We measure ocean temperature and salinity from a small research ship, and want to send unattended vehicles out for months at a time.
Please design an underwater glider of the 2 m class: a winged body without a propeller, which dives and climbs by changing its buoyancy.

1. Volume: 30 a year.
2. Depth: 1000 m in sea water of 1025 kg/m³, sealed to IP68.
3. Endurance: at least 300 full-depth dives on one set of batteries. Supply 14.4 V nominal; no more than 100 W in normal running.
4. Control: slopes up to 35° down and up, and turns both ways. Weed or loose line must not stop it steering.
5. Size: at most 3.1 m long with its antenna and 1.2 m across the wings; at most 60 kg in air.
6. Surface: the antenna must stand at least 0.25 m clear of calm water.
7. Safety: if its control fails, or it sinks past 1100 m, it must rise unaided and be findable. A deckhand must be able to stop all drives from outside, without tools.
8. Payload: our science logger (canister 44 mm across, 96 mm long), our flow-through CTD probe (7/16-20 UNF bulkhead thread) and a downward altimeter.
9. Ballasting: to within 15 g, without opening the pressure hull.
10. Handling: 50 N sideways on the antenna's head, 50 N at half span of a wing, 100 N on any smaller side fin. It lies on deck at up to 60 °C.
11. Cost: EUR 35,000 each, and no more than EUR 20,000 for all tooling.
12. Maker: a small precision machine shop. It can't turn hull pieces longer than 700 mm, and has no room for wet lay-up.

**Design reasoning**

**Fifty litres that must not collapse**

At 1000 m the sea presses with 1025 × 9.81 × 1000 = 10.1 MPa. A vehicle of 50 to 55 kg needs about as many litres of displacement, most of it in a dry hull. A 150 mm hull would need 2.8 m for 49 L. At 200 mm, 1.55 m is enough, and that leaves room for flooded ends in a 2 m body. An 8 inch tube cleans up to 200 mm.

Titanium would resist the sea better, but the cost aim rules it out. I take 6061-T6, anodised and painted, with a zinc anode on each end cap. One long tube can't be turned here, so the hull is four tubes (350, 260, 220 and 600 mm), two joint rings and two caps. Spigots of 187 mm carry two O-rings of 3.5 mm cord at each joint.

The general wall is 7.5 mm. The long fore tube gets 9.05 mm against buckling, relieved to 7 mm near its ends, where the spigots keep it round. Away from joints and blind threads, 7 mm is the thinnest wall: 2 × 10.1 × 100² / (100² − 93²) = 150 MPa, against a yield of some 240 MPa or more. The aft cap is a flat plate 22 mm thick; with no help from its rim it would see 1.24 × 10.1 × 80² / 22² = 166 MPa, before the local effect of its ports. A hole about doubles the stress beside it, which could pass yield, so the cap must be worked out with rim and ports before release, and thickened if need be. I estimate first yield of the tubes at 160 bar if they are round within 0.1 mm, and 150 bar at 0.3 mm. Roundness therefore has to be inspected.

External flanges would cost drag and many screws. Instead one 7075 rod, 7.9 mm thick with M8 ends, runs from cap to cap. A vacuum of 0.3 bar adds 0.03 × 27,500 = 820 N of closing force, and depth adds far more.

**One litre against 100 bar**

I want about 1 L of buoyancy change, half a litre either side of neutral. A screw-driven piston against the sea is simple, but at 50 mm bore it needs 20 kN and a stroke of 510 mm. A small pump does the work in many turns instead. It moves oil from a reservoir in the dry hull to a rubber bellows in the flooded tail.

A plunger pump of 0.1 mL per turn needs 10.1 × 100 / 2π = 160 N mm, and 0.20 to 0.23 N m with losses. The motor is rated 0.2 N m, so it runs at or slightly over its rating for about 230 s a stroke, with hours to cool between. The controller limits it to about 0.3 N m. A gear pump feeds the plunger pump. Oil returns through a flow limiter and a solenoid valve that is shut at rest, so holding a depth costs no power. Pumps and valves stand on one drilled manifold, which saves pipes and joints.

The reservoir has a 125 mm bore round a 15 mm guide tube, so 83 mm of travel moves 1.0 L. Its acetal piston has 0.7 mm of play across the diameter. At 60 °C, 40 °C above the workshop, it grows 0.55 mm and the barrel 0.12 mm, so 0.27 mm remains.

One stroke takes (5 + 0.7) A × 14.4 V × 230 s = 5.2 Wh. Rechargeable cells hold far less energy for their weight, so I use lithium primary D cells: 60 in one pack and 28 in another, 286 Ah or 4100 Wh nominal. Three hundred strokes take 1600 Wh and leave about 8 Wh a dive for everything else.

**Steering from inside**

A rudder would need a wet bearing and would catch weed. I move the 60-cell pack inside the hull instead. It slides ±60 mm for pitch and turns ±80° for roll, on one hollow 20 mm stainless shaft through which the tie rod passes.

Roll: the cells' centre lies 24 mm below the shaft, so they need 5.8 × 9.81 × 0.024 = 1.4 N m, and two brass counterweights add 0.5 N m. Motors and deck above the shaft give some back. The gear motor gives 3 N m and the gears multiply by 68/17 = 4; I rate the drive at 4 N m, and a current limit holds its peak to 6.5 N m. The frame turns on two 6004 bearings.

Pitch: a pack of about 7.7 kg on a 45° slope needs 53 N plus friction. I allow 150 N. On a Tr12x3 screw at 30% efficiency that is 150 × 3 / (2π × 0.3) = 240 N mm, from a 1.5 N m gear motor. Two 608 bearings take the thrust, and 5 mm/s needs 100 rpm. Both drives have brakes. Limit switches act at about 60 mm, with rubber buffers 2 mm behind.

The slide shifts 7.7 × 0.06 = 0.46 kg m. I estimate that the changing bellows takes back 0.25 kg m of this, since it sits in the tail. The rest works against a centre of gravity about 4.3 mm low: 55 × 0.0043 = 0.24 kg m. That gives just over 40°.

**Wings, wet ends and antenna**

Lay-up is out, and injection moulds would eat the tooling budget. Both fairings are ASA sheet formed over plugs. The tail fin is printed in PA12. Wings and delta fins are flat phenolic laminate, routed, and each fits either side. Across its swept section outside the holder, which has a modulus of 290 mm³ with its tapered trailing edge, a wing sees 50 × 222 / 290 = 38 MPa. A delta fin outside its rail sees 100 × 79 / 560 = 14 MPa. Dry phenolic sheet bears some 100 MPa in bending. Glass-epoxy sheet is stronger, but phenolic is cheaper and enough here. It takes up water, so its paint must stay whole.

At the surface the pack goes forward and the tail lifts. The antenna's head ends 0.8 m behind the body: at 25° nose down that is 0.8 × sin 25° = 0.34 m above the body's end. Its laminate tube, 20 mm outside and 14 mm inside, sees 50 × 700 / 597 = 59 MPa at the clamp screw.

A 1 kg stainless drop weight sits behind the aft cap on a burn-wire release. It is worth 0.87 kg in water. If the whole oil charge has leaked back, the glider is 0.65 kg heavy, so 0.22 kg of lift remains. A hardware timer drops it if the processor hasn't reset that timer for 89 s, and a pressure trip does so at 106 bar. Both also start a pinger. Timer, burn wire and pinger can run on a reserve battery.

**Wires across two moving joints**

The wires of pumps and valve follow the port chassis rail, those of the aft cap the starboard one. A board on the roll frame drives both motors, so only supply wires and one data pair cross from aft, in a loop round the shaft. A second loop serves the nose, and an arch follows the sliding pack. The trunk has a plug at the fore hull joint, with slack to mate it before the hull closes.

**Closing and opening it**

I build forward from the aft cap: bellows and tie rod, buoyancy engine, boards and fixed battery, then the aft tubes. The shaft with its pack plugs in as one unit. The fore tube follows, and one nut draws the front cap home. A plug with two O-rings covers the nut, and the vacuum shows a leak before launch. Trim bars and plates sit on three studs under the fairings, outside the hull.

**Check against the brief**

- Depth and IP68: to be tested under pressure, caps and ports included, once the aft cap has been worked out.
- 300 dives: the energy sum allows it; to be tested, cold cells and electronics included. The boards' and sensors' draw must first be summed against the 8 Wh.
- 14.4 V, 100 W: met. Pumping takes 82 W and one drive about 9 W, which leaves 9 W for its brake, boards and sensors. At the pump motor's 6.4 A limit the two pumps alone can touch 102 W, outside normal running.
- 35° slopes and turns: estimated just over 40°; to be tested. Nothing outside moves to steer.
- Size: met, 2.80 m of 3.1 m and 1.05 m of 1.2 m.
- Mass: not shown yet. 52 kg is specified, but my count of the pieces with oil comes nearer 55 kg, under a tenth below the 60 kg, so it must be weighed.
- Antenna clearance: about 0.3 m estimated, on only 0.5 kg of reserve buoyancy; to be tested.
- Unaided rise and finding: to be tested, with the weight dropped at full slope and bank. The sum leaves 0.22 kg of lift with all the oil lost; more than about 0.2 L of leaked water on top would defeat it. That stays open: the weight must grow, or the buyer say what leak it has to lift. On the reserve battery alone the pinger lasts 15 × 1.5 / 2 = 11 h; it needs a larger one, or a beacon of its own.
- Stopping the drives: met, by a plug unscrewed by hand through a window in the tail.
- Payload: met, with 44.4 mm pockets, their floors 96 mm apart, for the logger, a 7/16-20 port for the CTD probe and a bracket for the altimeter.
- Ballasting: met, in 12 g steps with only the fairings off.
- Handling: met for wings and side fins. The antenna's tube isn't shown to hold: its wet strength must be had from its maker and set against the 59 MPa. The printed socket and the fairing's end are to be tested.
- 60 °C: met for the oil piston; the rest is to be tested. The acetal ring round the shaft's front support then grips the hull lightly, so the hull should be opened cool.
- Cost: not costed. Pieces at 30 a year and tooling both need quotes before release. Aluminium tube, formed fairings, printed pieces and flat wings serve it.

design.py (build123d, millimetres) builds the pieces and their assembly, and ends with product, the parts list, where each made piece names the folder of its shop programs. Its other words: bodies: what moves as one, the first standing still; joins: how the copies of a body hold; joints: a tree, each at 0 in the pose drawn; stops: copies that meet at the end of a range; couples: gears, screws, belts and cables; order: each copy with the way it comes from, and how far; show: about six seconds of the product at work; stands: false if it is held, hung or bolted down; yearly: how many are made in a year; spec: the ratings, loads, sizes and flows of such a product; drives: what moves each axis; balances: it walks, flies, swims or balances; unit: two parts of one bought reducer or screw; harnesses: wires and cables with their ends, holds and runs, cut to length. Part 1 of 5:

FILE: design.py
"""Underwater glider, 2 m, 1000 m depth: oil buoyancy engine, and a battery that slides for pitch and turns for roll."""
import math

from build123d import *


# ---- Stations along the hull, from the end of the tail fairing. Round pieces have their z along the hull, x to port, y up.
AXIS_HEIGHT = 110
LENGTH, HULL_R = 2000, 100
AFT_CAP_X, TAIL_LENGTH, AFT_TUBE_X = 236, 250, 290  # seams
AFT_TUBE, WING_RING, MID_TUBE, FIN_TUBE, JOINT_RING, FORE_TUBE, FRONT_BAND = 350, 40, 260, 220, 30, 600, 10  # seams
WING_RING_X = AFT_TUBE_X + AFT_TUBE
MID_TUBE_X = WING_RING_X + WING_RING
FIN_TUBE_X = MID_TUBE_X + MID_TUBE
JOINT_RING_X = FIN_TUBE_X + FIN_TUBE
FORE_TUBE_X = JOINT_RING_X + JOINT_RING
FRONT_CAP_X = FORE_TUBE_X + FORE_TUBE
NOSE_X = FRONT_CAP_X + FRONT_BAND

# ---- Threads: major diameter -> pitch, tap drill
UNF, G18 = 11.11, 9.73  # 7/16-20 UNF bulkhead port; G1/8 oil port, ISO 228
THREAD = {2: (0.4, 1.6), 3: (0.5, 2.5), 4: (0.7, 3.3), 5: (0.8, 4.2), 6: (1, 5), 8: (1.25, 6.8), 10: (1, 9), 12: (1, 11), 24: (1.5, 22.5),
          UNF: (1.27, 9.9), G18: (0.907, 8.8)}
CLEAR = {2: 2.2, 3: 3.4, 4: 4.5, 5: 5.5, 6: 6.6, 8: 9}
SUNK_HEAD = 2.24  # head of ISO 10642 over its thread

# ---- Pressure hull
# Round within 0.1, no bay yields under 160 bar (150 at 0.3); the hull works at 101, and the weight drops by itself at 106.
BORE_R, FORE_BORE_R = 92.5, 90.95  # honed; the long fore bay has a thicker wall in place of ribs
FORE_RELIEF = [(FORE_BORE_R, 46), (93, 56), (93, 113), (FORE_BORE_R, 123)]  # thinner near its ends, which the spigots keep round
FIN_RIB, FIN_RIB_RAMP, FIN_BAY_R = 16, 8, 93  # the fin tube's two ribs take the screws of the fin rails
SEAL_R, SPIGOT, SPIGOT_PLAY = 93.5, 30, 0.04  # 187 H8/f7
CORD, GROOVE_WIDE, GROOVE_DEEP, GROOVES = 3.5, 4.8, 2.8, (8, 18)  # static gland, 20% squeeze
LEAD, LEAD_RISE = 2, 0.55  # 15 degree lead-ins
MOUTH, MOUTH_RISE = 4, 1.5  # 20 degree mouth of a seal bore, wider than the ring that enters it
PRY_D, PRY_R, PRY_DEEP, PRY_ANGLE = 19.05, 105, 2.5, 45  # two notches in each shoulder, to lever the joint open
PIN_R, PIN_D, PIN_LENGTH = 97.3, 3, 10  # clocking pins
FLANGE_R, BOLT_R, WING_RING_R, RING_R, RING_FLANGE = 80, 85, 85, 87, 17
RING_WEB_R, RING_WEB = 65, 6  # keeps the hull round between its fin tube and fore tube
SEAT, TAIL_SEAT_R, TAIL_SEAT_END, NOSE_SEAT_R, NOSE_SEAT_END, TAIL_SCREWS, NOSE_SCREWS = 14, 92.9, 91.5, 95.4, 94.6, 6, 4  # fairing seats
KEY_SHIFT = 10  # one screw of each fairing is out of step, so that it fits one way only
SEAM = 0.2  # between a fairing's rim and its cap
CAP_PLATE, FRONT_FLOOR, FRONT_FLAT, FRONT_FLAT_R, FRONT_ROOM_R = 22, 35, 52, 55, 86
BOSS_R, BOSS_TOP, NUT_SEAT, FUNNEL_D, FUNNEL_ANGLE = 20, 85, 44, 12.5, 60  # tie rod port of the front cap
NECK_D, NECK, NECK_GROOVES, TIE_PLUG, TIE_PLUG_HEX, TIE_PLUG_ROOM = 26, 13, (3.5, 8.5), 27, 31.75, 19  # its plug has two O-rings
PORT_SEAL_D, PORT_SEAL_DEEP, PORT_CORD = 15.5, 1.4, 1.8  # 22% squeeze
PLUG_HEAD_D, PLUG_HEAD, PLUG_KEY, PLUG_SOCKET, PLUG_SOCKET_DRILLED, PLUG_SHANK = 18, 8, 5.05, 4.5, 6, 17  # the vacuum plug
PLUG_COLLAR, PLUG_RELIEF, PLUG_RELIEF_D = PORT_SEAL_DEEP - 0.2, 4.2, 9.4  # the collar ends above the port's first thread
PINGER_PORT, COAX_PORT, DEPTH_PORT, RELEASE_PORT, VACUUM_PORT, POWER_PORT = (-66, -25), (-49, -44), (-27, -60), (0, -66), (27, -60), (49, -44)
CTD_PORT, ALTIMETER_PORT, VENT_PORT, AFT_ANODE, FRONT_ANODE = (0, 39), (39, 0), (-29, 26), (72, -27), (29, 29)
TIE_D, TIE_THREAD, TIE_ENGAGED, TIE_HOLE, TIE_BOSS = 7.938, 40, 12, 10, 6
TIE_TIP = 30  # the nut starts before the cap's first O-ring meets the tube, and draws it in
TIE_X = AFT_CAP_X + CAP_PLATE - TIE_ENGAGED
TIE_LENGTH = FRONT_CAP_X + NUT_SEAT + TIE_TIP - TIE_X

# ---- Fairings: radius at each distance from the tail's end, and from the nose's rim
TAIL_SKIN = [(26, 0), (38, 7), (49, 20), (63, 50), (77, 100), (89, 170), (97.5, TAIL_LENGTH)]
NOSE_SKIN = [(6, LENGTH - NOSE_X), (20, 195), (39, 180), (59, 150), (80, 100), (94, 50), (HULL_R, 0)]
FAIRING_T, NOSE_INLET, ALTIMETER_WINDOW, WEIGHT_WINDOW = 4.3, 12.5, 44, (56, 150, 6)
PLUG_WINDOW, PLUG_WINDOW_X, PLUG_ANGLE = (70, 76, 6), 186, -36  # finger and thumb turn the shorting plug
FLOOD_D, NOSE_FLOOD, TAIL_FLOOD, FLOOD_ANGLES = 8, 42, 215, (90, 235, 305)
TAIL_HEAD_R, NOSE_HEAD_R = 96.4, 99.5  # where the fairing screws' heads lie

# ---- Wings and delta fins: corners from the middle of the root, trailing edge first
WING_X, WING_Y, WING_T = 660, 104, 5
WING_PLAN = [(-63, 0), (-450, 421), (-360, 421), (55, 0)]
WING_NOSE, WING_TAPER, WING_EDGE = 2, 18, 1  # section
WING_SCREWS = [(x, 9) for x in (-30, 0, 30)]
HOLDER_PLAN = [(-69, 0, 6), (-36, 0, 17), (36, 0, 17), (69, 0, 6), (36, 0, 17), (-36, 0, 17)]
HOLDER_TOP, HOLDER_SEAT, HOLDER_EDGE, SLOT_PLAY = 122, 112.5, 2, 0.2
HOLDER_SCREWS = [(x, z) for x in (-12, 12) for z in (-9.5, 9.5)]
FIN_X, FIN_Y, FIN_Z, FIN_T = 1015, 100, 25, 4
FIN_PLAN = [(-115, 0), (-112, 175), (-84, 175), (118, 0)]
FIN_NOSE, FIN_TAPER = 1.5, 14  # section
FIN_RAIL_X, FIN_RAIL_HALF, FIN_RAIL_TOP, FIN_RAIL_EDGE, FIN_RAIL_SPAN, FIN_RAIL_SCREW = 1025, 15, 111, 1.5, 150, 14
FIN_RAIL_PLAN = [(-112, 0, 6), (-78, 0, FIN_RAIL_HALF), (78, 0, FIN_RAIL_HALF), (112, 0, 6), (78, 0, FIN_RAIL_HALF), (-78, 0, FIN_RAIL_HALF)]
FIN_RAIL_SCREWS = [(end * FIN_RAIL_SPAN / 2, z, seat) for end in (-1, 1) for z, seat in ((-8.5, 106), (8.5, 101))]  # under their heads
FIN_SPOT_D, FIN_RAIL_ENGAGED = 6.35, 6  # their threads start square on spot faces, under the rails
FIN_SCREWS = [(x, 5) for x in (-60, 0, 60)]  # from the middle of the rail

# ---- Tail fin and antenna
TAIL_ROOT, TAIL_TIP, TAIL_SPAN = (-90, 58, 17, 4), (-70, 8, 7, 2), AXIS_HEIGHT  # trailing x, leading x, thickness, trailing edge
HUB_R, HUB_FLARE = 14, 28
HUB_COLLAR, TAIL_SPIGOT_D, TAIL_BOLT_R, TAIL_RING_D, TAIL_RING_BORE, TAIL_RING_T = 14, 19, 16.5, 49, 16, 4.76
INSERT_D, INSERT = 8, 12.7  # hole of an M6 heat-set insert, whose 8.7 knurl melts in
CLAMP_AT, CLAMP_BOSS_D, CLAMP_WIDE, SLIT, SLIT_X, SLIT_HIGH = (-37, 17), 15, 22, 1.2, -22, 42
ROD_D, ROD_BORE, ROD_X = 20, 14, -14
RADOME_D, RADOME_LENGTH, RADOME_X, RADOME_SEAT = 35, 125, -675, 20
ROD_LENGTH = ROD_X - RADOME_X + RADOME_SEAT
RADOME_ROOM_D, RADOME_ROOM = 19, 100
ROD_VENT = 3  # lets the air out of the flooded rod
COAX_D, JOINT_POTTING = 5, 30  # the wet cable, and the length of it that is cast in at the antenna

# ---- Flooded ends
BLADDER_AT, BLADDER_R, BLADDER_WALL = (0, 18), 50, 1.2  # full, it holds the whole charge of 1130 mL
CRESTS, FOLD_PITCH, FOLD_DEEP, FOLD_R = (53, 56, 56, 56, 56, 51, 45, 37), 23.5, 12, 1.4  # of the bellows
BLADDER_RIM_R, BLADDER_RIM, RIM_SQUEEZED = 57, 3, 2.5
BLADDER_LENGTH = BLADDER_RIM + len(CRESTS) * FOLD_PITCH
CLAMP_RING_R, CLAMP_RING_T, CLAMP_BOLT_R, CLAMP_BOLTS = 66, 10, 61.5, 8
CORE_R, CORE_HIGH, CORE_EDGE, CORE_RECESS, CORE_SCREWS = 37, 30, 3, (33, 6.5), [(-10, 42), (10, 42)]
GUARD_GAP, GUARD_T, GUARD_LIP, GUARD_COLLAR, GUARD_FOOT, GUARD_FLAT = 3, 2, 26, 5.5, 13, 86
WEIGHT_D, WEIGHT_LENGTH, WEIGHT_X, WEIGHT_BODY, WEIGHT_TIP_R = 44, 98, 210, 52, 14  # 1 kg, centred on its stud
WEIGHT_WINDOW_X = WEIGHT_X + 6 - WEIGHT_WINDOW[1] / 2  # it reaches aft, where the weight falls with the nose up
TRIM_SECTION, TRIM_BAR, TRIM_PLATE_T, TRIM_PLAY = (15.875, 38.1), 20, 3.04, 0.3  # in water a bar weighs 80 g and a plate 12
AFT_TRIM_AT, FRONT_TRIM, AFT_STUD, FRONT_STUD, STUD_SUNK = (69.5, 6), (0, -40), 105, 75, 8
# Bars and plates aft to starboard, aft to port and in the nose: level and neutral at 1025 kg/m3 with piston and pack at mid-stroke.
TRIM = [(3, 3), (1, 0), (1, 1)]
CTD_LENGTH, CTD_SOCKET, DUCT_D, DUCT_BORE, DUCT_BEND, DUCT_ANGLE, DUCT_LEG = 88, 12, 12, 9, 15, 45, 21
DUCT_COLLAR_D, DUCT_COLLAR, DUCT_TIP = 16, 2, 5.1
ALTIMETER_AT, ALTIMETER_D, ALTIMETER_LENGTH, DIVE_ANGLE = (1924, -20), 40, 56, 26
BRACKET_T, BRACKET_Y, BRACKET_WIDE, BRACKET_Z, BRACKET_FOOT, BRACKET_ARM = 1.9, -23, 44, -14, 22, 96
BRACKET_SCREWS, ALTIMETER_SCREWS = [(-38, -24), (-38, -4)], (-9, 9)
ANODE_D, ANODE_T = 22, 12
STEM, CONNECTOR_HIGH, CABLE_PLUG, TRANSDUCER, ANTENNA_STEM = 32, 14, 38, 42, 10  # where the bought units' cables leave
FRONT_FACE_X = FRONT_CAP_X + FRONT_FLAT
DUCT_X = FRONT_FACE_X + CTD_LENGTH - CTD_SOCKET

# ---- Chassis
PLATE_T = 6.35
FOOT_X, FOOT_R = AFT_TUBE_X + SPIGOT, 91
RAIL_Y, RAIL_T, RAIL_HIGH, RAIL_BOTTOM = 74, 9.525, 19.05, -5
RAIL_X, RAIL_LENGTH = FOOT_X + PLATE_T, 796
RAIL_TOP, RAIL_Z, RAIL_INSIDE = RAIL_BOTTOM + RAIL_HIGH, RAIL_BOTTOM + RAIL_HIGH / 2, RAIL_Y - RAIL_T / 2
RAIL_PAIR = (RAIL_Z - 5, RAIL_Z + 5)  # heights of the screws that hold a rail
GUIDE_PIN_D, GUIDE_PIN_LENGTH, GUIDE_PIN_SUNK, GUIDE_PIN_HOLE = 5, 20, 14, 5.8
SHOE_X, SHOE_T, SHOE_R, SHOE_RELIEF, SHOE_GAP_R, SHOE_GAP_Z = 1105, 8, RING_R - 0.4, 4, 55, -23
TRAY_T, TRAY_WIDE, TRAY_BEND = 1.52, 157, 2
UPPER_TRAY, RADIO_TRAY = (700, 945), (692, 826)  # from, to
UPPER_SCREWS, RADIO_SCREWS, BATTERY_SCREWS = (712, 830, 935), (700, 818), (860, 975, 1082)
TRAY_WINDOWS = [(856, -61, 34, 13), (856, 61, 34, 13)]  # x, y, long, wide
BOARD_T, STANDOFF, CLINCH_D, BOARD_HOLE, BOARD_MARGIN = 1.6, 8, 4.2, 3.2, 5
CONTROLLER, CONTROLLER_X = (210, 104), 820
CONTROLLER_HOLES = [(x * (CONTROLLER[0] / 2 - BOARD_MARGIN), y * (CONTROLLER[1] / 2 - BOARD_MARGIN)) for x in (-1, 0, 1) for y in (-1, 1)]
RADIO, RADIO_X = (116, 90), 759
RADIO_HOLES = [(x * (RADIO[0] / 2 - BOARD_MARGIN), y * (RADIO[1] / 2 - BOARD_MARGIN)) for x in (-1, 1) for y in (-1, 1)]
MODEM, MODEM_AT = (31.5, 29.6, 8.1), (-32, 17)  # Iridium 9603N
MODEM_SOCKET, MODEM_COAX, MODEM_HOLES = (11.5, 0), (0, -11), [(-12.5, -11.5), (-12.5, 11.5)]  # from its middle
MODEM_SCREWS = [(MODEM_AT[0] + x, MODEM_AT[1] + y) for x, y in MODEM_HOLES]
COMPASS, COMPASS_HOLES = (28, 60), [(-7, -24), (-7, 24)]  # on the reservoir's yoke, 160 and more from cells, coils and motors
VOLTS, CELL_R, CELL_PITCH, CELL_LAYER, CELL_GAP = 14.4, 16.7, 34, 62.5, 1  # four lithium D cells in series
FIXED_LAYERS, FIXED_X, STRAP_WIDE, STRAP_T, STRAPS = 4, 846, 20, 0.8, (905, 1040)
FIXED_LENGTH, FIXED_ROW = FIXED_LAYERS * CELL_LAYER, RAIL_BOTTOM - TRAY_T - CELL_R
FIXED_CELLS = [(k * CELL_PITCH, FIXED_ROW) for k in (1.5, 0.5, -0.5, -1.5)] + [(k * CELL_PITCH, FIXED_ROW - CELL_PITCH * math.sin(math.pi / 3)) for k in (-1, 0, 1)]
TAB_WIDE, TAB_HIGH, TAB_RELIEF = 90, 22, 12  # the battery's end stops
FIXED_MIDDLE, STRAP_Y = FIXED_X + FIXED_LENGTH / 2, FIXED_CELLS[0][0] + CELL_R - 1
CAN_D, CAN_LENGTH, CAN_X, CANS = 44, 96, 968, [(-30, 42), (30, 42)]  # science logger and reserve battery
CHEEK_T, CHEEK_POCKET, CHEEK_FOOT, CHEEK_R, CHEEK_HOLE, NOTCH_WIDE, NOTCH_FLOOR = 10, 4, 6, 26, 32, 12, 54
CHEEK_SCREWS = (CAN_X + CHEEK_POCKET - CHEEK_T / 2, CAN_X + CAN_LENGTH - CHEEK_POCKET + CHEEK_T / 2)

# ---- Buoyancy engine
MANIFOLD_X, MANIFOLD_T, MANIFOLD_WIDE, MANIFOLD_LOW, MANIFOLD_HIGH, MANIFOLD_CORNER = 500, 32, 124, -50, 36, 6
MANIFOLD_SCREWS = [(-46, 10), (46, 10), (0, -42)]
VALVE_Z, VALVE_Y, PIPE_Y, CAP_PIPE_Y = 25, 22, 50, 25
PUMP_AT, BOOST_AT, PORT_OFFSET, BOOST_BOLTS = (29, -20), (-29, -20), 7, 15
GALLERY_D, PORT_D, HIGH_LEVEL, LOW_LEVEL, PLUG_D, PLUG_DEEP = 5, 5, 13, 26, 6, 6
VALVE_NOSE_D, VALVE_NOSE, VALVE_LEDGE, VALVE_MOUTH_D, VALVE_RING = 8, 23, 16.5, 9.4, 20.5  # cartridge cavity M12x1, reamed 8 H8 for the nose
SUCTION_SEAT, STRAINER, STRAINER_RIM = (16, 1.5), 6, 11
SUCTION = (BOOST_AT[0] - PORT_OFFSET, BOOST_AT[1])
PUMP_FLANGE_D, PUMP_FLANGE, PUMP_D, PUMP_BODY, PUMP_BOLT_R = 58, 8, 32, 40, 25
BELL_LENGTH, BELL_D, BELL_WALL, BELL_WINDOW = 82, 40, 5, (18, 14)  # window: from the motor, across
MOTOR_D, MOTOR_LENGTH, MOTOR_BOSS, MOTOR_BOLT_R, MOTOR_SHAFT = 40, 71, 15, 12.5, 23
BOOST_LENGTH, SOLENOID, UNIT_SHAFT = 72, 52, 12
BELL_X = MANIFOLD_X - PUMP_FLANGE - BELL_LENGTH
COUPLING_D, COUPLING_LENGTH, COUPLING_BORE = 19, 28, 12
FITTING, FITTING_SOCKET, CHECK_VALVE, FLOW_LIMITER, PIPE_D, PIPE_WALL, PIPE_BEND, PIPE_ANGLE, PIPE_LEG = 24, 12, 22, 30, 6.35, 0.9, 20, 30, 32
EXTENSION = 75  # brings the fittings out of the aft cap's well, to where two spanners reach them
PIPE_X = AFT_CAP_X + CAP_PLATE + EXTENSION + FITTING - FITTING_SOCKET
PIPE_SPAN = MANIFOLD_X - FITTING + FITTING_SOCKET - PIPE_X
COVER_X, COVER_T, COVER_SPIGOT, COVER_R = MANIFOLD_X + MANIFOLD_T, 12, 11, 71.5
BARREL_R, BARREL_WALL, BARREL_LENGTH, STROKE = 62.5, 2.5, 124, 83  # a working stroke of 1000 mL
PISTON_T, PISTON_HUB, PISTON_HUB_R, PISTON_STOP = 16, 24, 11, 1
PISTON_PLAY, PISTON_GLAND = 0.35, 2.9  # from the barrel to the rim, which grows on a hot deck, and to the floor of its groove
GUIDE_D, GUIDE_BORE, GUIDE_SEAT, GUIDE_SOCKET, GUIDE_CORD, GUIDE_GROOVE = 15, 11, 12, 13, 2, (1.6, 2.65)
BARREL_X = COVER_X + COVER_T
PISTON_X = BARREL_X + COVER_SPIGOT + PISTON_STOP
YOKE_X, YOKE_T, YOKE_HIGH, YOKE_RECESS = BARREL_X + BARREL_LENGTH, 16, 28, (23, 8.5)
TRAVEL = YOKE_X - PISTON_X - PISTON_T  # 1160 mL: behind a weeping valve the bladder lies on its core before the piston meets the yoke
GUIDE_LENGTH, LUGS = YOKE_X + GUIDE_SOCKET - PISTON_X + GUIDE_SEAT, (COVER_X + COVER_T / 2, YOKE_X + YOKE_T / 2)
LEVEL_AT, BLEED_AT = (-48, RAIL_Z), (0, 50)  # the oil level sensor; the screw for filling and bleeding
SENSOR_D, SENSOR_BODY, SENSOR_NOSE, SENSOR_ROD, SENSOR_TIP = 13, 140, 8, 158, 8
SENSOR_THREAD, SENSOR_NUT_RECESS = 15, (10, 6)  # a nut locks the oil sensor's rod against the piston
COMPASS_X = LUGS[1] - COMPASS_HOLES[0][0]

# ---- Central shaft and roll gear
SUPPORT_R, AFT_SUPPORT_X, FORE_SUPPORT_X = BORE_R - 0.5, JOINT_RING_X - SPIGOT, 1750  # inner faces
FORE_SUPPORT_R, WEAR_RING_PLAY, WEAR_RING_END_PLAY, WEAR_RING_LIP, WEAR_RING_BARB = 88, 0.2, 0.2, 2.5, 0.6
FORE_LEAK_Z = -79  # where water gathers in a dive
SOCKET_AT, SOCKET_HOLE, SOCKET_BOLTS, SOCKET_HIGH = (0, 52), 18, 15, 9
HUB_FLANGE_D, HUB_FLANGE, HUB_D, HUB_LENGTH, HUB_PILOT_D, HUB_PILOT, HUB_BOLT_R, HUB_SCREW = 56, 6, 36, 24, 30, 4, 23, 15
SHAFT_D, SHAFT_BORE, SHAFT_PLAY = 20, 14, 0.02
SHAFT_X, SHAFT_END = AFT_SUPPORT_X - HUB_PILOT - 5, FORE_SUPPORT_X + HUB_PILOT
SHAFT_LENGTH = SHAFT_END - SHAFT_X
ROD_BUSH_SEAT, ROD_BUSH, ROD_BUSH_BORE, ROD_BUSH_FLANGE = 15, 9, 8.3, (19, 3)  # centres the tie rod
KEY_WIDE, KEY_HIGH, KEY_LENGTH, KEY_SUNK = 5, 3, 16, 1.9  # DIN 6885-3 low key
KEY_TOP = SHAFT_D / 2 - KEY_SUNK + KEY_HIGH
KEYWAY = KEY_TOP + 0.2
CIRCLIP_T, CIRCLIP_SLOT, CIRCLIP_GROOVE = 1.2, 1.3, 19  # DIN 471
MODULE, GEAR_TEETH, PINION_TEETH, BACKLASH = 1.5, 68, 17, 0.08
GEAR_X, GEAR_HUB, GEAR_WIDE, GEAR_HUB_D, SPACER_D, SPACER = 1193, 10, 10, 36, 26, 9.5
SHIM = 0.5  # chosen at assembly for 0.2 of end play
PINION_WIDE, PINION_HUB, PINION_HUB_D, MOTOR_SHAFT_D, SENSOR_SHAFT_D = 12, 8, 18, 8, 6
PINION_X, GEAR_CENTRES = GEAR_X + GEAR_HUB - 1, MODULE * (GEAR_TEETH + PINION_TEETH) / 2
ROLL, STOP_R, STOP_D, STOP_LENGTH, STOP_SLOT = 80, 38, 6, 30, 7.2
MOTOR_ANGLE, SENSOR_ANGLE = 90 - 5 * 360 / GEAR_TEETH, 90 + 7 * 360 / GEAR_TEETH  # on teeth of the gear

# ---- Roll frame and pitch pack
UPRIGHT_X, UPRIGHT_T, UPRIGHT_R, UPRIGHT_WEB, SHAFT_HOLE = GEAR_X + GEAR_HUB + GEAR_WIDE + SHIM + SPACER, 15, 27, 6, 22
ROLL_BEARING, SCREW_BEARING = (20, 27, 42, 12), (8, 12.5, 22, 7)  # 6004 and 608: bore, inner ring, outside, width
ROLL_SEAT = 41.98  # N7
PITCH, BUFFER_T, BUFFER_D = 60, 6, 36  # fully forward, the pack holds the antenna 0.3 m above the sea
PITCH_OVERRUN = 2  # from a limit switch to its buffer
PITCH_STOP = PITCH + PITCH_OVERRUN
BUSH_D, BUSH_LENGTH, BUSH_FLANGE_D, BUSH_FLANGE = 23, 15, 30, 1.5
PACK_T, PACK_R, PACK_TOP, PACK_LAYERS, FRAME_T = 7.94, 89.5, 22, 5, 8
PACK_HORN = [(40, PACK_TOP), (54, 39)]  # where the pack's outline rises round its highest cells
PACK_ROD_R, WEIGHT_T, WEIGHT_R, WEIGHT_TOP = 81, 16, 88, -60
DECK_X = UPRIGHT_X + UPRIGHT_T
PACK_X, PACK_LENGTH = DECK_X + BUFFER_T + PITCH_STOP + BUSH_FLANGE, PACK_LAYERS * CELL_LAYER + 2 * PACK_T
DECK_LENGTH = PACK_LENGTH + 2 * (PACK_X - DECK_X)
FRONT_UPRIGHT_X = DECK_X + DECK_LENGTH
PACK_FRAMES = [PACK_T + k * CELL_LAYER for k in (1.5, 3.5)]
DECK_TOP, DECK_HALF, DECK_STEP, DECK_TONGUE = 38, 38, 1486, 2
DECK_Z, DECK_AFT_SCREWS, DECK_FORE_SCREWS = DECK_TOP - PACK_T / 2, (-28, 28), (9, 30)
SCREW_AT, POSITION_AT, TORQUE_RAIL_AT, TORQUE_RAIL_D = (-18, 58), (-45, 58), (60, 50), 11.112
BRIDGE_T, BRIDGE_WIDE, BRIDGE_SCREW = 4.76, 32, 8
SLIDER_T, SLIDER_PLAY, SLIDER_SCREWS = 6, 0.08, [(55, 20), (70, 20)]  # the heads pass beside the roll bracket
PITCH_SENSOR, PITCH_ROD, PITCH_ROD_TIP, PITCH_ROD_HOLE, PITCH_ROD_PLAY = 160, 195, 7, 5, 0.05  # the sensor's rod floats between two nuts and takes no torque
GEARHEAD_D, GEARHEAD, GEARMOTOR, GEARHEAD_BOSS, GEARHEAD_BOLT_R, GEARHEAD_SHAFT = 36, 40, 126, 22, 14, 27
ANGLE_SENSOR_D, ANGLE_SENSOR = 22, 24
GLAND_AT, GLAND, TIE_MOUNT, TIE_MOUNTS = (-5, 63), 28, 4, [(58, 41), (66, 60)]  # where the cables leave the roll frame
GEAR_GUARD_R, GEAR_GUARD_T, GEAR_GUARD_POST, GEAR_GUARD_POSTS = RING_R - 2, 2, 25, [(-49, 34), (49, 34)]
MOUNT_X, MOUNT_T, HOUSING_X, HOUSING_T, BLOCK_X, BLOCK_T = 1410, 8, 1466, 18, 1555, 16
POST_R, POST_SCREW, BLOCK_R, EAR_R, RETAINER_T, RETAINER_BOLT_R = 19, 14, 17, 8, 3.04, 15
LEAD_D, LEAD_PITCH, LEAD_LENGTH, NUT_D, NUT_FLANGE, NUT_BOLT_R = 12, 3, 165, 18, 5, 13  # Tr12x3
SCREW_SPACER, NUT_FLOAT = 2, 0.8  # the nut is centred on the screw before it is tightened
BOARD_STANDOFF, ATTITUDE, ATTITUDE_AT = 10, (156, 50), (1468, 28)
ATTITUDE_HOLES = [(x * (ATTITUDE[0] / 2 - BOARD_MARGIN), y) for x in (-1, 1) for y in (-20, 5)]
MAGNET_Y, MAGNET_D, MAGNET_T, MAGNET_SUNK, REED_Y, REED_SCREW, REED_LENGTH = 12, 6, 10, 4, 19, 7, 23
MAGNET_X, MAGNET_LUG, REED_REACH = 1585, 16, 20  # a reed closes when the magnet has come this near
REEDS = [MAGNET_X + end * (PITCH + REED_REACH) for end in (-1, 1)]
UPPER_ROD, LOWER_ROD = 342, 374
DECK_WINDOW, DECK_WINDOWS = (58, 24), [(x, y) for x in (1286, 1354) for y in (-17, 17)]
PACK_MIDDLE, BRIDGE_TOP, POST_DROP = PACK_X + PACK_LENGTH / 2, PACK_TOP + BRIDGE_T, SCREW_AT[1] - DECK_TOP
KEYS = (AFT_SUPPORT_X + HUB_SCREW - 1, GEAR_X + GEAR_HUB, FORE_SUPPORT_X - HUB_SCREW + 1)
CIRCLIPS = [(GEAR_X, -1), (FRONT_UPRIGHT_X + UPRIGHT_T, 1), (AFT_SUPPORT_X + HUB_LENGTH, 1), (AFT_SUPPORT_X - HUB_PILOT, -1)]  # the face held, and the side
CIRCLIP_GROOVES = [min(x, x + side * CIRCLIP_SLOT) for x, side in CIRCLIPS]


# ---------------------------------------------------------------- places and common features
LOW = (Align.CENTER, Align.CENTER, Align.MIN)
HIGH = (Align.CENTER, Align.CENTER, Align.MAX)
SIDES = (-1, 1)


def polar(r, angle, centre=(0, 0)):
    return (centre[0] + r * math.cos(math.radians(angle)), centre[1] + r * math.sin(math.radians(angle)))


def circle_of(r, count, start=0, centre=(0, 0)):
    return [polar(r, start + k * 360 / count, centre) for k in range(count)]


def facing(way, points):
    """Places whose z points that way, out of the face that the points lie on."""
    return [Plane(origin=p, z_dir=way).location for p in points]


def on_top(z, spots):
    return facing((0, 0, 1), [(x, y, z) for x, y in spots])


def under(z, spots):
    return facing((0, 0, -1), [(x, y, z) for x, y in spots])


def around(r, z, angles):
    return [Plane(origin=(*polar(r, a), z), z_dir=(*polar(1, a), 0)).location for a in angles]


def disc(d, z0, z1, at=(0, 0), mode=Mode.ADD):
    with Locations((*at, min(z0, z1))):
        Cylinder(d / 2, abs(z1 - z0), align=LOW, mode=mode)


def bore(d, z0, z1, at=(0, 0)):
    disc(d, z0, z1, at, Mode.SUBTRACT)


def drill(places, d, depth):
    with Locations(*places):
        Cylinder(d / 2, depth, align=HIGH, mode=Mode.SUBTRACT)


def pin_hole(places, d, depth):
    """A blind hole that ends in the drill's point."""
    drill(places, d, depth)
    with Locations(*[place * Pos(0, 0, -depth) for place in places]):
        Cone(0, d / 2, 0.3 * d, align=HIGH, mode=Mode.SUBTRACT)


def tap(places, d, depth):
    """A blind thread, drilled three pitches deeper."""
    pitch, core = THREAD[d]
    drill(places, d, depth)
    drill(places, core, depth + 3 * pitch)


def countersink(places, d, depth, above=0):
    """A clearance hole for an ISO 10642 screw; the seat is opened upward where the face is curved."""
    drill(places, CLEAR[d], depth)
    r = SUNK_HEAD * d / 2 + above
    with Locations(*[place * Pos(0, 0, above) for place in places]):
        Cone(d / 2, r, r - d / 2, align=HIGH, mode=Mode.SUBTRACT)
        Cylinder(r, 2, align=LOW, mode=Mode.SUBTRACT)


def funnel(places, d, hole):
    """A lead-in that narrows from d to the hole."""
    with Locations(*places):
        Cone(hole / 2, d / 2, (d - hole) / 2 / math.tan(math.radians(FUNNEL_ANGLE / 2)), align=HIGH, mode=Mode.SUBTRACT)


def half_section(points):
    """The sketch of a turned piece, from (radius, z) corners."""
    with BuildSketch(Plane.XZ) as sketch:
        with BuildLine():
            Polyline(*points, close=True)
        make_face()
    return sketch.sketch


def hexagon(across, z):
    with BuildSketch(Plane.XY.offset(z)) as sketch:
        RegularPolygon(across / 2, 6, major_radius=False)
    return sketch.sketch


def belt(circles, z=0):
    """The outline that a belt takes round (x, y, radius) circles, listed anticlockwise."""
    pairs = list(zip(circles, circles[1:] + circles[:1]))
    normals = [math.degrees(math.atan2(b[1] - a[1], b[0] - a[0]) - math.acos((a[2] - b[2]) / math.dist(a[:2], b[:2]))) for a, b in pairs]
    with BuildSketch(Plane.XY.offset(z)) as sketch:
        with BuildLine():
            for (a, b), here, after in zip(pairs, normals, normals[1:] + normals[:1]):
                Line(polar(a[2], here, a), polar(b[2], here, b))
                CenterArc(b[:2], b[2], here, (after - here) % 360)
        make_face()
    return sketch.sketch


def gland(r, z, way=1):
    """Corners of an outside O-ring groove that starts at z."""
    return [(r, z), (r - GROOVE_DEEP + SPIGOT_PLAY, z), (r - GROOVE_DEEP + SPIGOT_PLAY, z + way * GROOVE_WIDE), (r, z + way * GROOVE_WIDE)]


def spigot(z, way):
    """Corners of a hull spigot, from its shoulder at z to its end."""
    r = SEAL_R - SPIGOT_PLAY
    return [(r, z), *(p for g in GROOVES for p in gland(r, z + way * g, way)), (r, z + way * (SPIGOT - LEAD)), (r - LEAD_RISE, z + way * SPIGOT)]


AFT_PORTS, FRONT_PORTS = [POWER_PORT, RELEASE_PORT, VACUUM_PORT, COAX_PORT, PINGER_PORT], [CTD_PORT, ALTIMETER_PORT, VENT_PORT]
OIL_PORTS, VALVES = [(side * CAP_PIPE_Y, VALVE_Z) for side in SIDES], [(side * VALVE_Y, VALVE_Z) for side in SIDES]
PRY_NOTCHES, AFT_TRIM = circle_of(PRY_R, 2, PRY_ANGLE), [(side * AFT_TRIM_AT[0], AFT_TRIM_AT[1]) for side in SIDES]
HULL_BOLTS, HUB_BOLTS, TAIL_BOLTS = circle_of(BOLT_R, 4, 45), circle_of(HUB_BOLT_R, 4, 45), circle_of(TAIL_BOLT_R, 4, 45)
FIN_BAY = [FIN_RAIL_X - FIN_TUBE_X + end * (FIN_RAIL_SPAN - FIN_RIB) / 2 for end in SIDES]  # between the ribs
BLADDER_BOLTS = circle_of(CLAMP_BOLT_R, CLAMP_BOLTS, 180 / CLAMP_BOLTS, BLADDER_AT)
PUMP_BOLTS, BOOST_SCREWS = circle_of(PUMP_BOLT_R, 4, 45, PUMP_AT), circle_of(BOOST_BOLTS * math.sqrt(2), 4, 45, BOOST_AT)
TAIL_ANGLES = [k * 360 / TAIL_SCREWS + KEY_SHIFT * (k == TAIL_SCREWS - 1) for k in range(TAIL_SCREWS)]
NOSE_ANGLES = [45 + k * 360 / NOSE_SCREWS + KEY_SHIFT * (k == NOSE_SCREWS - 1) for k in range(NOSE_SCREWS)]
ROLL_MOTOR_AT, ANGLE_SENSOR_AT = polar(GEAR_CENTRES, MOTOR_ANGLE), polar(GEAR_CENTRES, SENSOR_ANGLE)
UPPER_RODS, LOWER_RODS = circle_of(PACK_ROD_R, 2), [polar(PACK_ROD_R, a) for a in (240, 300)]
PACK_CELLS = [polar(2 * CELL_PITCH, a) for a in range(165, 376, 30)] + [polar(CELL_PITCH, a) for a in range(360, 179, -60)]
BEAM = (math.sin(math.radians(DIVE_ANGLE)), -math.cos(math.radians(DIVE_ANGLE)))  # x and z of the altimeter's beam, which is plumb in a dive
ALTIMETER_HOLES = [(ALTIMETER_AT[0] + s * BEAM[0], ALTIMETER_AT[1] + s * BEAM[1]) for s in ALTIMETER_SCREWS]
RAIL_ENDS, GUIDE_PINS = [(side * RAIL_Y, z) for side in SIDES for z in RAIL_PAIR], [(side * RAIL_Y, RAIL_Z) for side in SIDES]
SOCKET_SCREWS = circle_of(SOCKET_BOLTS, 2, 0, SOCKET_AT)
AFT_FRAME_SCREWS = [(y, DECK_Z) for y in DECK_AFT_SCREWS] + [TORQUE_RAIL_AT]
FORE_FRAME_SCREWS = [(y, DECK_Z) for y in DECK_FORE_SCREWS] + [TORQUE_RAIL_AT]
POST_SCREWS = [(x, SCREW_AT[0] + side * POST_SCREW) for x in (MOUNT_X + MOUNT_T / 2, HOUSING_X + HOUSING_T / 2) for side in SIDES]
ATTITUDE_POSTS = [(ATTITUDE_AT[0] + x, ATTITUDE_AT[1] + y) for x, y in ATTITUDE_HOLES]
REED_SCREWS = [(x + side * REED_SCREW, REED_Y) for x in REEDS for side in SIDES]
BLOCK_SCREWS = [(BLOCK_X + BLOCK_T / 2, SCREW_AT[0] + side * BRIDGE_SCREW) for side in SIDES]
BRIDGE_SCREWS = [(PACK_MIDDLE + end * (PACK_LENGTH - PACK_T) / 2, SCREW_AT[0] + side * BRIDGE_SCREW) for end in SIDES for side in SIDES]
PACK_FRAME_SCREWS = [(PACK_X + x, SCREW_AT[0] + BRIDGE_SCREW) for x in PACK_FRAMES]
# Manifold galleries: mouth, the way out of it, length
GALLERIES = [((-MANIFOLD_WIDE / 2, VALVE_Z, LOW_LEVEL), (-1, 0, 0), MANIFOLD_WIDE / 2 + 1),  # low pressure, under both valves,
             ((MANIFOLD_WIDE / 2, VALVE_Z, LOW_LEVEL), (1, 0, 0), MANIFOLD_WIDE / 2 + 1),  # drilled from both sides
             ((-MANIFOLD_WIDE / 2, VALVE_Z, HIGH_LEVEL), (-1, 0, 0), MANIFOLD_WIDE / 2 - VALVE_Y),  # return pipe to solenoid valve
             ((MANIFOLD_WIDE / 2, VALVE_Z, HIGH_LEVEL), (1, 0, 0), MANIFOLD_WIDE / 2 - VALVE_Y),  # pump's side of the check valve to relief valve
             ((PUMP_AT[0] + PORT_OFFSET, MANIFOLD_HIGH, HIGH_LEVEL), (0, 1, 0), MANIFOLD_HIGH - PUMP_AT[1]),  # plunger pump outlet
             ((VALVE_Y, MANIFOLD_HIGH, LOW_LEVEL), (0, 1, 0), MANIFOLD_HIGH - PUMP_AT[1]),  # plunger pump inlet
             ((-VALVE_Y, MANIFOLD_HIGH, LOW_LEVEL), (0, 1, 0), MANIFOLD_HIGH - BOOST_AT[1])]  # boost pump outlet


# ---------------------------------------------------------------- the skin
def fairing_section(skin, wall=0):
    """The half section of what lies a wall's thickness under a skin, which is listed from its blunt end to its rim."""
    way = math.copysign(1, skin[-1][1] - skin[0][1])
    curve = Edge.make_spline([Vector(p) for p in skin])
    inward = [curve @ (k / 12) + (curve % (k / 12)).rotate(Axis.Z, way * 90) * wall for k in range(13)]
    floor, rim = (inward[0].X, skin[0][1] + way * wall), (inward[-1].X, skin[-1][1])
    with BuildSketch(Plane.XZ) as section:
        with BuildLine():
            Spline(floor, *inward[1:-1], rim)
            Polyline(rim, (0, rim[1]), (0, floor[1]), floor)
        make_face()
    return section.sketch


def make_tail_fairing():
    with BuildPart() as fairing:
        revolve(fairing_section(TAIL_SKIN) - fairing_section(TAIL_SKIN, FAIRING_T), Axis.Z)
        bore(TAIL_SPIGOT_D + 0.5, 0, FAIRING_T)
        drill(under(0, TAIL_BOLTS), CLEAR[6], FAIRING_T)
        countersink(around(TAIL_HEAD_R, TAIL_LENGTH - SEAT / 2, TAIL_ANGLES), 4, 6, above=0.4)
        drill(around(HULL_R, TAIL_FLOOD, FLOOD_ANGLES[:2]), FLOOD_D, 16)
        with BuildSketch(Plane.YZ.rotated((0, 0, PLUG_ANGLE))):
            with Locations((0, PLUG_WINDOW_X)):
                RectangleRounded(*PLUG_WINDOW)
        extrude(amount=HULL_R, mode=Mode.SUBTRACT)
        with BuildSketch(Plane.XZ):
            with Locations((0, WEIGHT_WINDOW_X)):
                RectangleRounded(*WEIGHT_WINDOW)  # the drop weight falls through here
        extrude(amount=HULL_R, mode=Mode.SUBTRACT)
    return fairing.part


def make_nose_fairing():
    """Flooded; its tip holds the intake of the CTD"""
    with BuildPart() as fairing:
        revolve(fairing_section(NOSE_SKIN) - fairing_section(NOSE_SKIN, FAIRING_T), Axis.Z)
        bore(NOSE_INLET, 0, LENGTH - NOSE_X)
        countersink(around(NOSE_HEAD_R, SEAT / 2, NOSE_ANGLES), 4, 6, above=1.5)
        drill(around(HULL_R, NOSE_FLOOD, FLOOD_ANGLES), FLOOD_D, 12)
        window = facing((0, -BEAM[1], -BEAM[0]), [(0, ALTIMETER_AT[1], ALTIMETER_AT[0] - NOSE_X)])
        drill(window, ALTIMETER_WINDOW, HULL_R)  # the altimeter looks through here
    return fairing.part


def seal_bore(z, way, r):
    """Corners of the seat for a spigot, from the tube's end at z to its bore."""
    return [(SEAL_R + MOUTH_RISE, z), (SEAL_R, z + way * MOUTH), (SEAL_R, z + way * (SPIGOT + 1)), (r, z + way * (SPIGOT + 1 + LEAD * (SEAL_R - r)))]


def pressure_tube(length, r, relief=()):
    end = [*seal_bore(0, 1, r), *relief]
    outside = [(HULL_R - 0.4, length), (HULL_R, length - 0.4), (HULL_R, 0.4), (HULL_R - 0.4, 0)]
    with BuildPart() as tube:
        revolve(half_section(end + [(radius, length - z) for radius, z in end[::-1]] + outside), Axis.Z)
        pin_hole(under(0, [(0, PIN_R)]) + on_top(length, [(0, PIN_R)]), CLEAR[PIN_D], PIN_LENGTH / 2 + 1)
    return tube.part


def make_aft_tube():
    return pressure_tube(AFT_TUBE, BORE_R)


def make_middle_tube():
    return pressure_tube(MID_TUBE, BORE_R)


def make_fore_tube():
    return pressure_tube(FORE_TUBE, FORE_BORE_R, FORE_RELIEF)


def make_fin_tube():
    """The threads of the fin rails start on spot faces and end blind in its ribs."""
    (rear, front), middle = FIN_BAY, FIN_RAIL_X - FIN_TUBE_X
    ribs = [(BORE_R, front + FIN_RIB + FIN_RIB_RAMP), (RING_R, front + FIN_RIB), (RING_R, front), (FIN_BAY_R, front - FIN_RIB_RAMP),
            (FIN_BAY_R, rear + FIN_RIB_RAMP), (RING_R, rear), (RING_R, LEAD - SPIGOT), (RING_R + 1, -SPIGOT)]
    with BuildPart() as tube:
        revolve(half_section([*spigot(0, -1)[::-1], (HULL_R, 0), (HULL_R, FIN_TUBE - 0.4), (HULL_R - 0.4, FIN_TUBE), *seal_bore(FIN_TUBE, -1, BORE_R), *ribs]), Axis.Z)
        drill(under(0, PRY_NOTCHES), PRY_D, PRY_DEEP)
        pin_hole(under(0, [(0, PIN_R)]), PIN_D, PIN_LENGTH / 2)
        pin_hole(on_top(FIN_TUBE, [(0, PIN_R)]), CLEAR[PIN_D], PIN_LENGTH / 2 + 1)
        for side in SIDES:
            screws = facing((side, 0, 0), [(side * seat, FIN_Z + z, middle + x) for x, z, seat in FIN_RAIL_SCREWS])
            drill(screws, FIN_SPOT_D, FIN_RAIL_SCREW - FIN_RAIL_ENGAGED)
            tap(screws, 4, FIN_RAIL_SCREW + 1.1)
    return tube.part


def make_wing_ring():
    with BuildPart() as ring:
        revolve(half_section([(RING_R, -SPIGOT), *spigot(0, -1)[::-1], (HULL_R, 0), (HULL_R, WING_RING), *spigot(WING_RING, 1),
                              (RING_R, WING_RING + SPIGOT), (RING_R, WING_RING + LEAD), (WING_RING_R, WING_RING), (WING_RING_R, 0), (RING_R, -LEAD)]), Axis.Z)
        drill(under(0, PRY_NOTCHES) + on_top(WING_RING, PRY_NOTCHES), PRY_D, PRY_DEEP)
        pin_hole(under(0, [(0, PIN_R)]) + on_top(WING_RING, [(0, PIN_R)]), PIN_D, PIN_LENGTH / 2)
        for side in SIDES:
            tap(facing((side, 0, 0), [(side * HULL_R, z, WING_RING / 2 + x) for x, z in HOLDER_SCREWS]), 5, 9)
    return ring.part


def make_joint_ring():
    step = RING_FLANGE - SPIGOT
    with BuildPart() as ring:
        revolve(half_section([(RING_WEB_R, -SPIGOT), *spigot(0, -1)[::-1], (HULL_R, 0), (HULL_R, JOINT_RING), *spigot(JOINT_RING, 1),
                              (RING_R, JOINT_RING + SPIGOT), (RING_R, step + 4), (FLANGE_R, step),
                              (FLANGE_R, RING_WEB - SPIGOT), (RING_WEB_R, RING_WEB - SPIGOT)]), Axis.Z)
        pin_hole(under(0, [(0, PIN_R)]) + on_top(JOINT_RING, [(0, PIN_R)]), PIN_D, PIN_LENGTH / 2)
        drill(under(0, PRY_NOTCHES) + on_top(JOINT_RING, PRY_NOTCHES), PRY_D, PRY_DEEP)
        tap(under(-SPIGOT, HULL_BOLTS), 5, 11)
    return ring.part


def port(places, through):
    """A 7/16-20 UNF bulkhead port with the seat of its O-ring."""
    drill(places, PORT_SEAL_D, PORT_SEAL_DEEP)
    drill(places, UNF, through)


def make_aft_cap():
    shoulder = AFT_TUBE_X - AFT_CAP_X
    with BuildPart() as cap:
        revolve(half_section([(0, -TIE_BOSS), (10, -TIE_BOSS), (10 + TIE_BOSS, 0), (TAIL_SEAT_END - 1, 0), (TAIL_SEAT_END, 1), (TAIL_SEAT_R, SEAT + SEAM),
                              (TAIL_SKIN[-1][0], SEAT + SEAM), (HULL_R, shoulder - 6), (HULL_R, shoulder), *spigot(shoulder, 1),
                              (FLANGE_R, shoulder + SPIGOT), (FLANGE_R, CAP_PLATE + 3), (FLANGE_R - 3, CAP_PLATE), (0, CAP_PLATE)]), Axis.Z)
        pin_hole(on_top(shoulder, [(0, PIN_R)]), PIN_D, PIN_LENGTH / 2)
        drill(on_top(shoulder, PRY_NOTCHES), PRY_D, PRY_DEEP)
        tap(on_top(shoulder + SPIGOT, HULL_BOLTS), 5, 11)
        tap(on_top(CAP_PLATE, [(0, 0)]), 8, TIE_ENGAGED + 2)
        port(under(0, AFT_PORTS), CAP_PLATE)
        port(on_top(CAP_PLATE, [DEPTH_PORT]), CAP_PLATE)
        drill(on_top(CAP_PLATE, OIL_PORTS), G18, CAP_PLATE)
        tap(under(0, BLADDER_BOLTS + CORE_SCREWS), 4, 11.5)
        tap(under(0, [AFT_ANODE, *AFT_TRIM]), 5, 10)
        tap(around(TAIL_SEAT_R, SEAT / 2, TAIL_ANGLES), 4, 10)
    return cap.part

def make_front_cap():
    rim = FRONT_BAND + SEAT
    with BuildPart() as cap:
        with BuildSketch(Plane.XZ):
            with BuildLine():
                Polyline((FRONT_ROOM_R, 8), (FRONT_ROOM_R, -SPIGOT), *spigot(0, -1)[::-1], (HULL_R, 0), (HULL_R, FRONT_BAND - SEAM),
                         (NOSE_SEAT_R, FRONT_BAND - SEAM), (NOSE_SEAT_END, rim), (FRONT_FLAT_R, FRONT_FLAT), (BOSS_R, FRONT_FLAT),
                         (BOSS_R, BOSS_TOP - 1), (BOSS_R - 1, BOSS_TOP), (0, BOSS_TOP), (0, FRONT_FLOOR), (FRONT_FLAT_R, FRONT_FLOOR))
                RadiusArc((FRONT_FLAT_R, FRONT_FLOOR), (FRONT_ROOM_R, 8), 90)
            make_face()
        revolve(axis=Axis.Z)
        bore(CLEAR[8], FRONT_FLOOR, BOSS_TOP)
        bore(THREAD[24][1], NUT_SEAT, BOSS_TOP)
        bore(24, BOSS_TOP - TIE_PLUG - 3, BOSS_TOP)  # M24x1.5
        revolve(half_section([(0, BOSS_TOP), (NECK_D / 2 + 1, BOSS_TOP), (NECK_D / 2, BOSS_TOP - 3), (NECK_D / 2, BOSS_TOP - NECK - 1),
                              (0, BOSS_TOP - NECK - 1)]), Axis.Z, mode=Mode.SUBTRACT)
        funnel(under(FRONT_FLOOR, [(0, 0)]), FUNNEL_D, CLEAR[8])
        drill(under(0, PRY_NOTCHES), PRY_D, PRY_DEEP)
        pin_hole(under(0, [(0, PIN_R)]), PIN_D, PIN_LENGTH / 2)
        port(on_top(FRONT_FLAT, FRONT_PORTS), FRONT_FLAT - FRONT_FLOOR)
        tap(on_top(FRONT_FLAT, [FRONT_ANODE, FRONT_TRIM]), 5, 9.5)
        tap(on_top(FRONT_FLAT, BRACKET_SCREWS), 4, 9.5)
        tap(around(NOSE_SEAT_R, FRONT_BAND + SEAT / 2, NOSE_ANGLES), 4, 9)
    return cap.part


def make_tie_port_plug():
    """Hollow for the tip of the tie rod"""
    r, floor, relief = NECK_D / 2 - SPIGOT_PLAY, NECK_D / 2 - GUIDE_GROOVE[0], 10.9
    grooves = [p for z in NECK_GROOVES for p in ((r, -z), (floor, -z), (floor, -z - GUIDE_GROOVE[1]), (r, -z - GUIDE_GROOVE[1]))]
    with BuildPart() as plug:
        revolve(half_section([(0, 0), (r, 0), *grooves, (r, 1 - NECK), (12, -NECK), (relief, -NECK), (relief, -NECK - 3), (12, -NECK - 3),
                              (12, 1 - TIE_PLUG), (11, -TIE_PLUG), (0, -TIE_PLUG)]), Axis.Z)
        extrude(hexagon(TIE_PLUG_HEX, 0), 6)
        pin_hole(under(-TIE_PLUG, [(0, 0)]), TIE_HOLE, TIE_PLUG_ROOM)
    return plug.part


def blade(plan, thickness, nose, taper, holes, screw):
    """A flat foil with a rounded leading edge and a tapered trailing edge; it serves on either side."""
    def along(a, b):
        middle = (Vector(a) + Vector(b)) / 2
        return lambda edge: math.dist((edge.center().X, edge.center().Y), (middle.X, middle.Y)) < 5

    with BuildPart() as foil:
        with BuildSketch():
            Polygon(*plan[::-1], align=None)
        extrude(amount=thickness / 2, both=True)
        fillet(foil.edges().filter_by(along(*plan[2:])), nose)
        run = (Vector(plan[0]) - Vector(plan[1])).normalized()
        with BuildSketch(Plane(origin=plan[0], x_dir=(-run.Y, run.X, 0), z_dir=run)):
            Polygon((0, WING_EDGE / 2), (taper, thickness / 2), (-1, thickness), (-1, WING_EDGE / 2), align=None)
            mirror(about=Plane.XZ)
        extrude(amount=2 * math.dist(*plan[:2]), both=True, mode=Mode.SUBTRACT)
        drill(on_top(thickness / 2, holes), CLEAR[screw], thickness)
    return foil.part


def make_wing():
    return blade(WING_PLAN, WING_T, WING_NOSE, WING_TAPER, WING_SCREWS, 5)


def make_delta_fin():
    return blade(FIN_PLAN, FIN_T, FIN_NOSE, FIN_TAPER, [(x + FIN_RAIL_X - FIN_X, y) for x, y in FIN_SCREWS], 3)


def make_wing_holder():
    """z points out from the hull's axis, x along it."""
    half = HOLDER_PLAN[1][2]
    with BuildPart() as holder:
        extrude(belt(HOLDER_PLAN, HOLDER_TOP), HOLDER_TOP - HULL_R + 5, dir=(0, 0, -1))
        fillet(holder.edges().group_by(Axis.Z)[-1], HOLDER_EDGE)
        Cylinder(HULL_R, LENGTH, rotation=(0, 90, 0), mode=Mode.SUBTRACT)
        with Locations((0, 0, WING_Y)):
            Box(LENGTH, WING_T + SLOT_PLAY, HULL_R, align=LOW, mode=Mode.SUBTRACT)
        drill(on_top(HOLDER_TOP, HOLDER_SCREWS), CLEAR[5], HOLDER_TOP)
        drill(on_top(HOLDER_TOP, HOLDER_SCREWS), 9.5, HOLDER_TOP - HOLDER_SEAT)
        across = facing((0, 1, 0), [(x, half, WING_Y + y) for x, y in WING_SCREWS])
        countersink(across, 5, half)
        drill(across, 5, 2 * half)
    return holder.part


def make_fin_rail():
    """z points out from the hull's middle plane, x along the hull; y is 0 in the fin."""
    with BuildPart() as rail:
        extrude(belt(FIN_RAIL_PLAN, FIN_RAIL_TOP), FIN_RAIL_TOP - HULL_R + 10, dir=(0, 0, -1))
        fillet(rail.edges().group_by(Axis.Z)[-1], FIN_RAIL_EDGE)
        with Locations((0, -FIN_Z, 0)):
            Cylinder(HULL_R, LENGTH, rotation=(0, 90, 0), mode=Mode.SUBTRACT)
        with Locations((0, 0, FIN_Y)):
            Box(LENGTH, FIN_T + SLOT_PLAY, HULL_R, align=LOW, mode=Mode.SUBTRACT)
        drill(facing((0, 0, 1), FIN_RAIL_SCREWS), CLEAR[4], FIN_RAIL_TOP)
        drill(facing((0, 0, -1), FIN_RAIL_SCREWS), 7.5, FIN_RAIL_TOP)
        across = facing((0, 1, 0), [(x, FIN_RAIL_HALF, FIN_Y + y) for x, y in FIN_SCREWS])
        countersink(across, 3, FIN_RAIL_HALF)
        drill(across, 3, 2 * FIN_RAIL_HALF)
    return rail.part


def foil_section(z, trailing, leading, thickness, edge):
    crest = leading - 0.55 * (leading - trailing)
    with BuildSketch(Plane.XY.offset(z)) as sketch:
        with BuildLine():
            Bezier((leading, 0), (leading, thickness / 2), (crest, thickness / 2))
            TangentArc((crest, thickness / 2), (trailing, edge / 2), tangent=(-1, 0))
            mirror(about=Plane.XZ)
            Line((trailing, edge / 2), (trailing, -edge / 2))
        make_face()
    return sketch.sketch


def make_tail_fin():
    end, flare = TAIL_ROOT[0], TAIL_SKIN[0][0] - 1
    with BuildPart() as fin:
        loft([foil_section(-TAIL_SPAN, *TAIL_TIP), foil_section(0, *TAIL_ROOT), foil_section(TAIL_SPAN, *TAIL_TIP)], ruled=True)
        with BuildSketch():
            Polygon((end - 2, 0), (0, 0), (0, flare), (-HUB_COLLAR, flare - 0.5), (-HUB_FLARE, HUB_R), (end + 20, HUB_R), (end - 2, HUB_R - 2), align=None)
        revolve(axis=Axis.X)
        with BuildSketch():
            with BuildLine():
                skin = Spline(*[(x, r + 0.6) for r, x in TAIL_SKIN])
                Polyline(skin @ 1, (TAIL_LENGTH, 0), (0, 0), skin @ 0)
            make_face()
        revolve(axis=Axis.X, mode=Mode.SUBTRACT)
        with Locations(Plane.YZ):
            Cylinder(TAIL_SPIGOT_D / 2, FAIRING_T - 1, align=LOW)
        with Locations((CLAMP_AT[0], 0, CLAMP_AT[1])):
            Cylinder(CLAMP_BOSS_D / 2, CLAMP_WIDE, rotation=(90, 0, 0))
            Cylinder(CLEAR[6] / 2, 2 * CLAMP_WIDE, rotation=(90, 0, 0), mode=Mode.SUBTRACT)
        mouth = facing((-1, 0, 0), [(end - 2, 0, 0)])
        drill(mouth, ROD_D + 0.1, ROD_X - end + 2)
        drill(mouth, ROD_BORE, TAIL_LENGTH)
        with Locations((SLIT_X, 0, 0)):
            Box(HULL_R, SLIT, SLIT_HIGH, align=(Align.MAX, Align.CENTER, Align.MIN), mode=Mode.SUBTRACT)
        drill(facing((1, 0, 0), [(0, y, z) for y, z in TAIL_BOLTS]), INSERT_D, INSERT + 1)
    return fin.part


def make_tail_ring():
    """Spreads the antenna's leverage over the end of the fairing"""
    with BuildPart() as ring:
        disc(TAIL_RING_D, 0, TAIL_RING_T)
        bore(TAIL_RING_BORE, 0, TAIL_RING_T)
        drill(under(0, TAIL_BOLTS), CLEAR[6], TAIL_RING_T)
    return ring.part


def make_antenna_rod():
    with BuildPart() as rod:
        disc(ROD_D, 0, ROD_LENGTH)
        bore(ROD_BORE, 0, ROD_LENGTH)
        drill(around(ROD_D / 2, ROD_LENGTH - ANTENNA_STEM - JOINT_POTTING - ROD_VENT / 2, [180]), ROD_VENT, ROD_D / 4)
    return rod.part


def make_radome():
    with BuildPart() as radome:
        disc(RADOME_D, 0, RADOME_LENGTH)
        fillet(radome.edges().group_by(Axis.Z)[-1], 9)
        chamfer(radome.edges().group_by(Axis.Z)[0], 2)
        bore(ROD_D + 0.2, 0, RADOME_SEAT)
        bore(RADOME_ROOM_D, 0, RADOME_ROOM)
    return radome.part


def make_radome_potting():
    """Fills the radome round the antenna, against the depth"""
    with BuildPart() as resin:
        disc(RADOME_ROOM_D, 0, RADOME_ROOM - RADOME_SEAT)
        add(make_antenna(), mode=Mode.SUBTRACT)
    return resin.part


# ---------------------------------------------------------------- in the flooded ends
def from_bladder(spots):
    """Places on the aft cap, counted from the bladder's axis."""
    return [(y - BLADDER_AT[0], z - BLADDER_AT[1]) for y, z in spots]


def make_bladder():
    """A bellows, drawn full as at the surface. When 1000 mL have left, its folds have closed to a pitch of 4.5, at 14% strain and 0.01 bar."""
    neck = BLADDER_R - BLADDER_WALL / 2
    folds = [p for k, (before, crest) in enumerate(zip((neck, *CRESTS), CRESTS), 1)
             for p in (((before + crest) / 2 - FOLD_DEEP, BLADDER_RIM + (k - 0.5) * FOLD_PITCH), (crest, BLADDER_RIM + k * FOLD_PITCH))]
    with BuildPart() as bladder:
        with BuildSketch(Plane.XZ):
            with BuildLine():
                FilletPolyline((neck, 0), (neck, BLADDER_RIM + FOLD_R), *folds, (0, BLADDER_LENGTH), radius=FOLD_R)
            trace(line_width=BLADDER_WALL)
            with Locations((neck, 0)):
                Rectangle(BLADDER_RIM_R - neck, BLADDER_RIM, align=(Align.MIN, Align.MIN))
        revolve(axis=Axis.Z)
    return bladder.part


def make_bladder_core():
    """Fills the shut bellows, which the sea then can't crush; it carries both strainers."""
    with BuildPart() as core:
        disc(2 * CORE_R, 0, CORE_HIGH)
        fillet(core.edges().group_by(Axis.Z)[-1], CORE_EDGE)
        drill(under(0, from_bladder([(0, 0)])), *CORE_RECESS)  # over the tie rod's boss
        drill(on_top(CORE_HIGH, from_bladder(OIL_PORTS)), THREAD[G18][1], CORE_HIGH)
        drill(on_top(CORE_HIGH, from_bladder(OIL_PORTS)), G18, STRAINER + 2)
        countersink(on_top(CORE_HIGH, from_bladder(CORE_SCREWS)), 4, CORE_HIGH)
    return core.part
